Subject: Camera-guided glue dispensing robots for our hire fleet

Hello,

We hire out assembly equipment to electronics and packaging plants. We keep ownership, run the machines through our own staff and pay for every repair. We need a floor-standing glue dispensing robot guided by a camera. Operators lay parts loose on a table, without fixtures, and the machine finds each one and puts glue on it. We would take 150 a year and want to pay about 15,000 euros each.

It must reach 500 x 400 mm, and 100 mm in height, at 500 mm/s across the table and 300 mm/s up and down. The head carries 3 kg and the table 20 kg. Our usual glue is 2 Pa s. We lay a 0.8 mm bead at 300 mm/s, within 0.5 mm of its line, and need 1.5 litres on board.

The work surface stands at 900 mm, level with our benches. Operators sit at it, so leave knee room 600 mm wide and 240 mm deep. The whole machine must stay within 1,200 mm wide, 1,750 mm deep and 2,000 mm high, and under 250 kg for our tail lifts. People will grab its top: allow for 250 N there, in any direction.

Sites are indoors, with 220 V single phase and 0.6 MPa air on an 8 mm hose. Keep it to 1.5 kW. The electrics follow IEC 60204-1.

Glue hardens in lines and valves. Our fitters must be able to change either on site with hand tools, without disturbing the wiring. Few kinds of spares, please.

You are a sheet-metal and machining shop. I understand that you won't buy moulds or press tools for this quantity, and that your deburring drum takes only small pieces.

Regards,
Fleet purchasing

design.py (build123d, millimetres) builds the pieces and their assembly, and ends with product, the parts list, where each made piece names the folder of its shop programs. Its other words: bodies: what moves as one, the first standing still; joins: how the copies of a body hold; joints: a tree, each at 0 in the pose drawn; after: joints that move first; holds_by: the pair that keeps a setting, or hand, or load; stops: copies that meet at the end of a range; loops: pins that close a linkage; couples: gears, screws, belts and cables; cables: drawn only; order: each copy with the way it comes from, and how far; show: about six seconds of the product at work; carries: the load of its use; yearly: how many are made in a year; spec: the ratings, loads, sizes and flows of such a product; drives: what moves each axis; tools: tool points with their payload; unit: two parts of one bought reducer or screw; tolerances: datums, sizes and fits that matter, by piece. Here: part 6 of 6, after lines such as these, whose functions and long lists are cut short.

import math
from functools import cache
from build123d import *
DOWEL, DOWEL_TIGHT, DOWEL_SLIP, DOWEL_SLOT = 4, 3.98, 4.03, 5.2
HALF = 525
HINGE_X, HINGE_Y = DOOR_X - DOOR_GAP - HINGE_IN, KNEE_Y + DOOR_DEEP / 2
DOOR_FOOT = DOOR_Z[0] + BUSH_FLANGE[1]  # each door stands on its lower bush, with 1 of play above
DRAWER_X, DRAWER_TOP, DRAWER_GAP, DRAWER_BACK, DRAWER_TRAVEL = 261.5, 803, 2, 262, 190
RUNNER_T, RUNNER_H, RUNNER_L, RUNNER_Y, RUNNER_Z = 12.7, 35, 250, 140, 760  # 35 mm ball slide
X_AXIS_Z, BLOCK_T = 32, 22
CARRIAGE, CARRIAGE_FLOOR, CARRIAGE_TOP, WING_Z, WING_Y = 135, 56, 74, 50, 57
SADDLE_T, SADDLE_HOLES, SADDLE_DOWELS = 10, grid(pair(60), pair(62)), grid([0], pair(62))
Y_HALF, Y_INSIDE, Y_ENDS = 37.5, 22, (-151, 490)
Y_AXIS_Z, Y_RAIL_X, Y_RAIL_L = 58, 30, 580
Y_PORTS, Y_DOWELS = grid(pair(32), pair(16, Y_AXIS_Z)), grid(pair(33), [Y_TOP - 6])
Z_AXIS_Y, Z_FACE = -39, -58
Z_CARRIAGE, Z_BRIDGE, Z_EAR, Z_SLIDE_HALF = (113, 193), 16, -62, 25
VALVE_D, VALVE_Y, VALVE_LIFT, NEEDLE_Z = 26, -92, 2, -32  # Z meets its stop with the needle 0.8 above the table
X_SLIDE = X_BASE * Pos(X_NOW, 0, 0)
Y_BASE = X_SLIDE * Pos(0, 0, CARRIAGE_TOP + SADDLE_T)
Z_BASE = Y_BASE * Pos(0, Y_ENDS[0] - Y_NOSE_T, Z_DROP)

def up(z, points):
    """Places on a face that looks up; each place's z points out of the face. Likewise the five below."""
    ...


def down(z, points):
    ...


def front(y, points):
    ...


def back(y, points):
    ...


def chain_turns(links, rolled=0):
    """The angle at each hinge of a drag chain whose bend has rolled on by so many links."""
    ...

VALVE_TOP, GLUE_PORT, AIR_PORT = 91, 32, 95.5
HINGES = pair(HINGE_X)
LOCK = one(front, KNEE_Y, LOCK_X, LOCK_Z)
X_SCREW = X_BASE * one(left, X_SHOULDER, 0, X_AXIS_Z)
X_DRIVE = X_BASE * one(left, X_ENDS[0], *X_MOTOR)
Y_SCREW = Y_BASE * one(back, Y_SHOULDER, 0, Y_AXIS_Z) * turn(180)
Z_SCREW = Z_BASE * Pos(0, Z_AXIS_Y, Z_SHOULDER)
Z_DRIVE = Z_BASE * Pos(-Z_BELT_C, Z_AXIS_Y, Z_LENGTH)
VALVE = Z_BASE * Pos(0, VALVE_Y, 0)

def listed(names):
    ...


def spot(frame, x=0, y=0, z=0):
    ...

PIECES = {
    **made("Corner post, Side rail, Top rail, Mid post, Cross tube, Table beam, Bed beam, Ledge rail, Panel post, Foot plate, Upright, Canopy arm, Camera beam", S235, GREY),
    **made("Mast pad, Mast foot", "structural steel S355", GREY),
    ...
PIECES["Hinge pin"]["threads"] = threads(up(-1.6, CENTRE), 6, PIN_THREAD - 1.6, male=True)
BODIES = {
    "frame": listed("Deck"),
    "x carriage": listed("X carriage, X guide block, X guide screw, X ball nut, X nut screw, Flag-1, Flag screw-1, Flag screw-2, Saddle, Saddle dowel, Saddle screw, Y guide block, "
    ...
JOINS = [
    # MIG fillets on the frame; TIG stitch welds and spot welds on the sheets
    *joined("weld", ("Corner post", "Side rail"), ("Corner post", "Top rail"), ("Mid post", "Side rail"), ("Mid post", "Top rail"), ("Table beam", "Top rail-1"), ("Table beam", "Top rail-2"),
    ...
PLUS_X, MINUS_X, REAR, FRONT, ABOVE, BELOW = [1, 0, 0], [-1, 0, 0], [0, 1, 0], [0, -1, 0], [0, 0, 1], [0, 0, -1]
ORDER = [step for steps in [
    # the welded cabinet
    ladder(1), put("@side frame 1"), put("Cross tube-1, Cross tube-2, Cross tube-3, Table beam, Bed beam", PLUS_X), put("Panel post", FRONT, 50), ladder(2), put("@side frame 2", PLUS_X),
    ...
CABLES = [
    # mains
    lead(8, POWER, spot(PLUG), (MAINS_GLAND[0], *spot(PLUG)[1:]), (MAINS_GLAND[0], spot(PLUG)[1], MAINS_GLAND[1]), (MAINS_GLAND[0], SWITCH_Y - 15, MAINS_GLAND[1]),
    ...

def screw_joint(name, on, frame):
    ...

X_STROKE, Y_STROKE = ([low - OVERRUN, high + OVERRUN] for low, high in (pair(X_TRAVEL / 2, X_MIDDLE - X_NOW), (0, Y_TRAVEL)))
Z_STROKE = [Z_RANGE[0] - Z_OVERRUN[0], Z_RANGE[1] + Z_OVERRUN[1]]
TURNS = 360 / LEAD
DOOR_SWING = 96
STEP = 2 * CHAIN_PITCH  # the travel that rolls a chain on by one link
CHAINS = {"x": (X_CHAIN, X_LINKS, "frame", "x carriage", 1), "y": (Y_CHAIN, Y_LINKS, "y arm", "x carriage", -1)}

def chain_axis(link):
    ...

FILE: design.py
def chain_joints(axis):
    """A link bends one way only, with a degree of play."""
    places, links, root, far, sense = CHAINS[axis]
    return [{"name": f"{axis} link {k + 1}", "type": "hinge", "on": f"{axis} link {k}" if k else root, "moves": f"{axis} link {k + 1}", "at": spot(link), "axis": chain_axis(link),
             "range": [-angle - (k > 0), 180 / links[1] + 1 - angle], "limp": True} for k, (link, angle) in enumerate(zip(places[:-1], chain_turns(links)))]


def travel(*stations, seconds=0.25):
    """Moves through (x, y) stations, counted in steps, while the chains roll."""
    moves = []
    for station in stations:
        moves.append({"move": {}, "seconds": seconds, "steady": True})
        for axis, steps in zip("xy", station):
            places, links, root, far, sense = CHAINS[axis]
            turns = enumerate(zip(chain_turns(links, sense * steps), chain_turns(links)[:-1]))
            moves[-1]["move"].update({axis: round(steps * STEP, 1)}, **{f"{axis} link {k + 1}": now - drawn for k, (now, drawn) in turns if k not in (3, len(places) - 3)})
    return moves


product = {
    "name": "Camera-guided glue dispensing robot with three linear axes",
    "yearly": 150,
    "pieces": PIECES,
    "bodies": BODIES,
    "joins": JOINS,
    "joints": [
        {"name": "x", "type": "slide", "on": "frame", "moves": "x carriage", "at": spot(X_SLIDE, z=X_AXIS_Z), "axis": PLUS_X, "range": X_STROKE},
        {"name": "y", "type": "slide", "on": "x carriage", "moves": "y arm", "at": spot(Y_BASE, z=Y_AXIS_Z), "axis": FRONT, "range": Y_STROKE},
        {"name": "z", "type": "slide", "on": "y arm", "moves": "z slide", "at": spot(Z_BASE, 0, Z_AXIS_Y, sum(Z_CARRIAGE) / 2), "axis": ABOVE, "range": Z_STROKE},
        {"name": "valve", "type": "slide", "on": "z slide", "moves": "valve rod", "at": spot(VALVE, z=50), "axis": BELOW, "range": [0, VALVE_LIFT]},
        screw_joint("x screw", "frame", X_SCREW), screw_joint("x rotor", "frame", X_DRIVE), screw_joint("y screw", "y arm", Y_SCREW),
        screw_joint("z screw", "y arm", Z_SCREW), screw_joint("z rotor", "y arm", Z_DRIVE),
        {"name": "left door", "type": "hinge", "on": "frame", "moves": "left door", "at": [HINGES[0], HINGE_Y, DOOR_FOOT], "axis": BELOW, "range": [0, DOOR_SWING],
         "after": {"lock": 90, "right door": DOOR_SWING}},
        {"name": "right door", "type": "hinge", "on": "frame", "moves": "right door", "at": [HINGES[1], HINGE_Y, DOOR_FOOT], "axis": ABOVE, "range": [0, DOOR_SWING], "after": {"lock": 90}},
        {"name": "lock", "type": "hinge", "on": "right door", "moves": "lock", "at": spot(LOCK), "axis": FRONT, "holds_by": ["Lock body-1", "Lock spindle-1"]},
        {"name": "drawer", "type": "slide", "on": "frame", "moves": "drawer", "at": [0, RUNNER_Y, RUNNER_Z], "axis": FRONT, "range": [0, DRAWER_TRAVEL]},
        *chain_joints("x"), *chain_joints("y"),
    ],
    "loops": [{"between": [f"{axis} link {len(places) - 1}", far], "at": spot(places[-1]), "axis": chain_axis(places[-1])} for axis, (places, links, root, far, sense) in CHAINS.items()],
    "stops": [{"joint": joint, "at": at, "between": listed(between)} for joint, at, between in (
        ("x", X_STROKE[0], "X carriage, X left stop"), ("x", X_STROKE[1], "X carriage, X right stop"), ("y", Y_STROKE[0], "Y ball nut, Y front stop"), ("y", Y_STROKE[1], "Y nut housing, Y rear stop"),
        ("z", Z_STROKE[0], "Z ball nut, Z bottom stop"), ("z", Z_STROKE[1], "Z carriage, Z top stop"), ("valve", 0, "Glue valve rod, Glue valve"), ("valve", VALVE_LIFT, "Glue valve rod, Glue valve"),
        ("left door", 0, "Left door, Mullion"), ("right door", 0, "Right door, Mullion"),
        ("drawer", 0, "Drawer slide runner-1, Drawer slide-1"), ("drawer", DRAWER_TRAVEL, "Drawer slide runner-1, Drawer slide-1"))],
    "couples": [
        {"follows": "x screw", "drive": "x", "ratio": TURNS, "between": ["X ball screw-1", "X ball nut-1"], "unit": True},
        {"follows": "x rotor", "drive": "x screw", "between": ["X motor pulley-1", "X screw pulley-1"], "belt": "X belt-1"},
        {"follows": "y screw", "drive": "y", "ratio": -TURNS, "between": ["Y ball screw-1", "Y ball nut-1"], "unit": True},
        {"follows": "z screw", "drive": "z", "ratio": -TURNS, "between": ["Z ball screw-1", "Z ball nut-1"], "unit": True},
        {"follows": "z rotor", "drive": "z screw", "between": ["Z motor pulley-1", "Z screw pulley-1"], "belt": "Z belt-1"},
    ],
    "drives": [
        {"joint": "x", "by": ["X motor-1", "X motor rotor-1"], "rated": 360, "peak": 1080, "speed": 500},
        {"joint": "y", "by": ["Y motor-1", "Y motor rotor-1"], "rated": 360, "peak": 1080, "speed": 500},
        {"joint": "z", "by": ["Z motor-1", "Z motor rotor-1"], "rated": 175, "peak": 520, "speed": 300, "brake": True},
        {"joint": "valve", "by": ["Glue valve-1", "Glue valve rod-1"], "rated": 90, "peak": 120, "speed": 100},
    ],
    "tools": [{"on": "Glue valve-1", "at": spot(VALVE, z=NEEDLE_Z), "payload_kg": 3}],
    "cables": CABLES,
    "order": ORDER,
    "show": [
        {"light": True, "seconds": 0.4},
        *travel((0, 1), (1, 2)),
        {"move": {"z": -60}, "seconds": 0.4},
        {"move": {"valve": VALVE_LIFT}, "seconds": 0.1},
        *travel((1, 3), (1, 4), (1, 5), (2, 5), (3, 5), (4, 5), (5, 5), (5, 4), (5, 3), (5, 2), (4, 2), (3, 2), (2, 2), (1, 2)),
        {"move": {"valve": 0}, "seconds": 0.1},
        {"move": {"z": 0}, "seconds": 0.4},
        *travel((0, 1), (0, 0)),
    ],
    "tolerances": {  # of each pair of dowels one enters a hole and one a slot, so that their pitch may stray by 0.5
        **{name: {"general": "ISO 2768-mK", "features": [{"at": spot(hole, z=-3), "d": d, "position": zone} for hole in holes]} for name, d, zone, holes in (
            ("X carriage", DOWEL_TIGHT, 0.03, up(CARRIAGE_TOP, SADDLE_DOWELS)), ("Saddle", DOWEL_SLIP, 0.03, down(-SADDLE_T, SADDLE_DOWELS[:1])),
            ("Y arm", DOWEL_TIGHT, 0.065, front(Y_ENDS[0], Y_DOWELS) + back(Y_ENDS[1], Y_DOWELS)),
            ("Y nose plate", DOWEL_SLIP, 0.03, back(0, Y_DOWELS[:1])), ("Y motor plate", DOWEL_SLIP, 0.03, front(0, Y_DOWELS[:1])))},
        "together": [["X base", "Table"], ["Y arm", "Y drive block"]]},
    "carries": [{"on": ["Table-1"], "newtons": 200}],
    "spec": {
        "size": [2 * HALF, None, None], "volts": 220, "watts": 1500,
        "grams": 190000,
        "flows": [{"of": "glue", "bar": 4, "in": spot(VALVE, 20, 0, GLUE_PORT), "out": spot(VALVE, z=-17), "open": {"valve": VALVE_LIFT}, "shut": {"valve": 0}, "bore": 1}],
    },
}
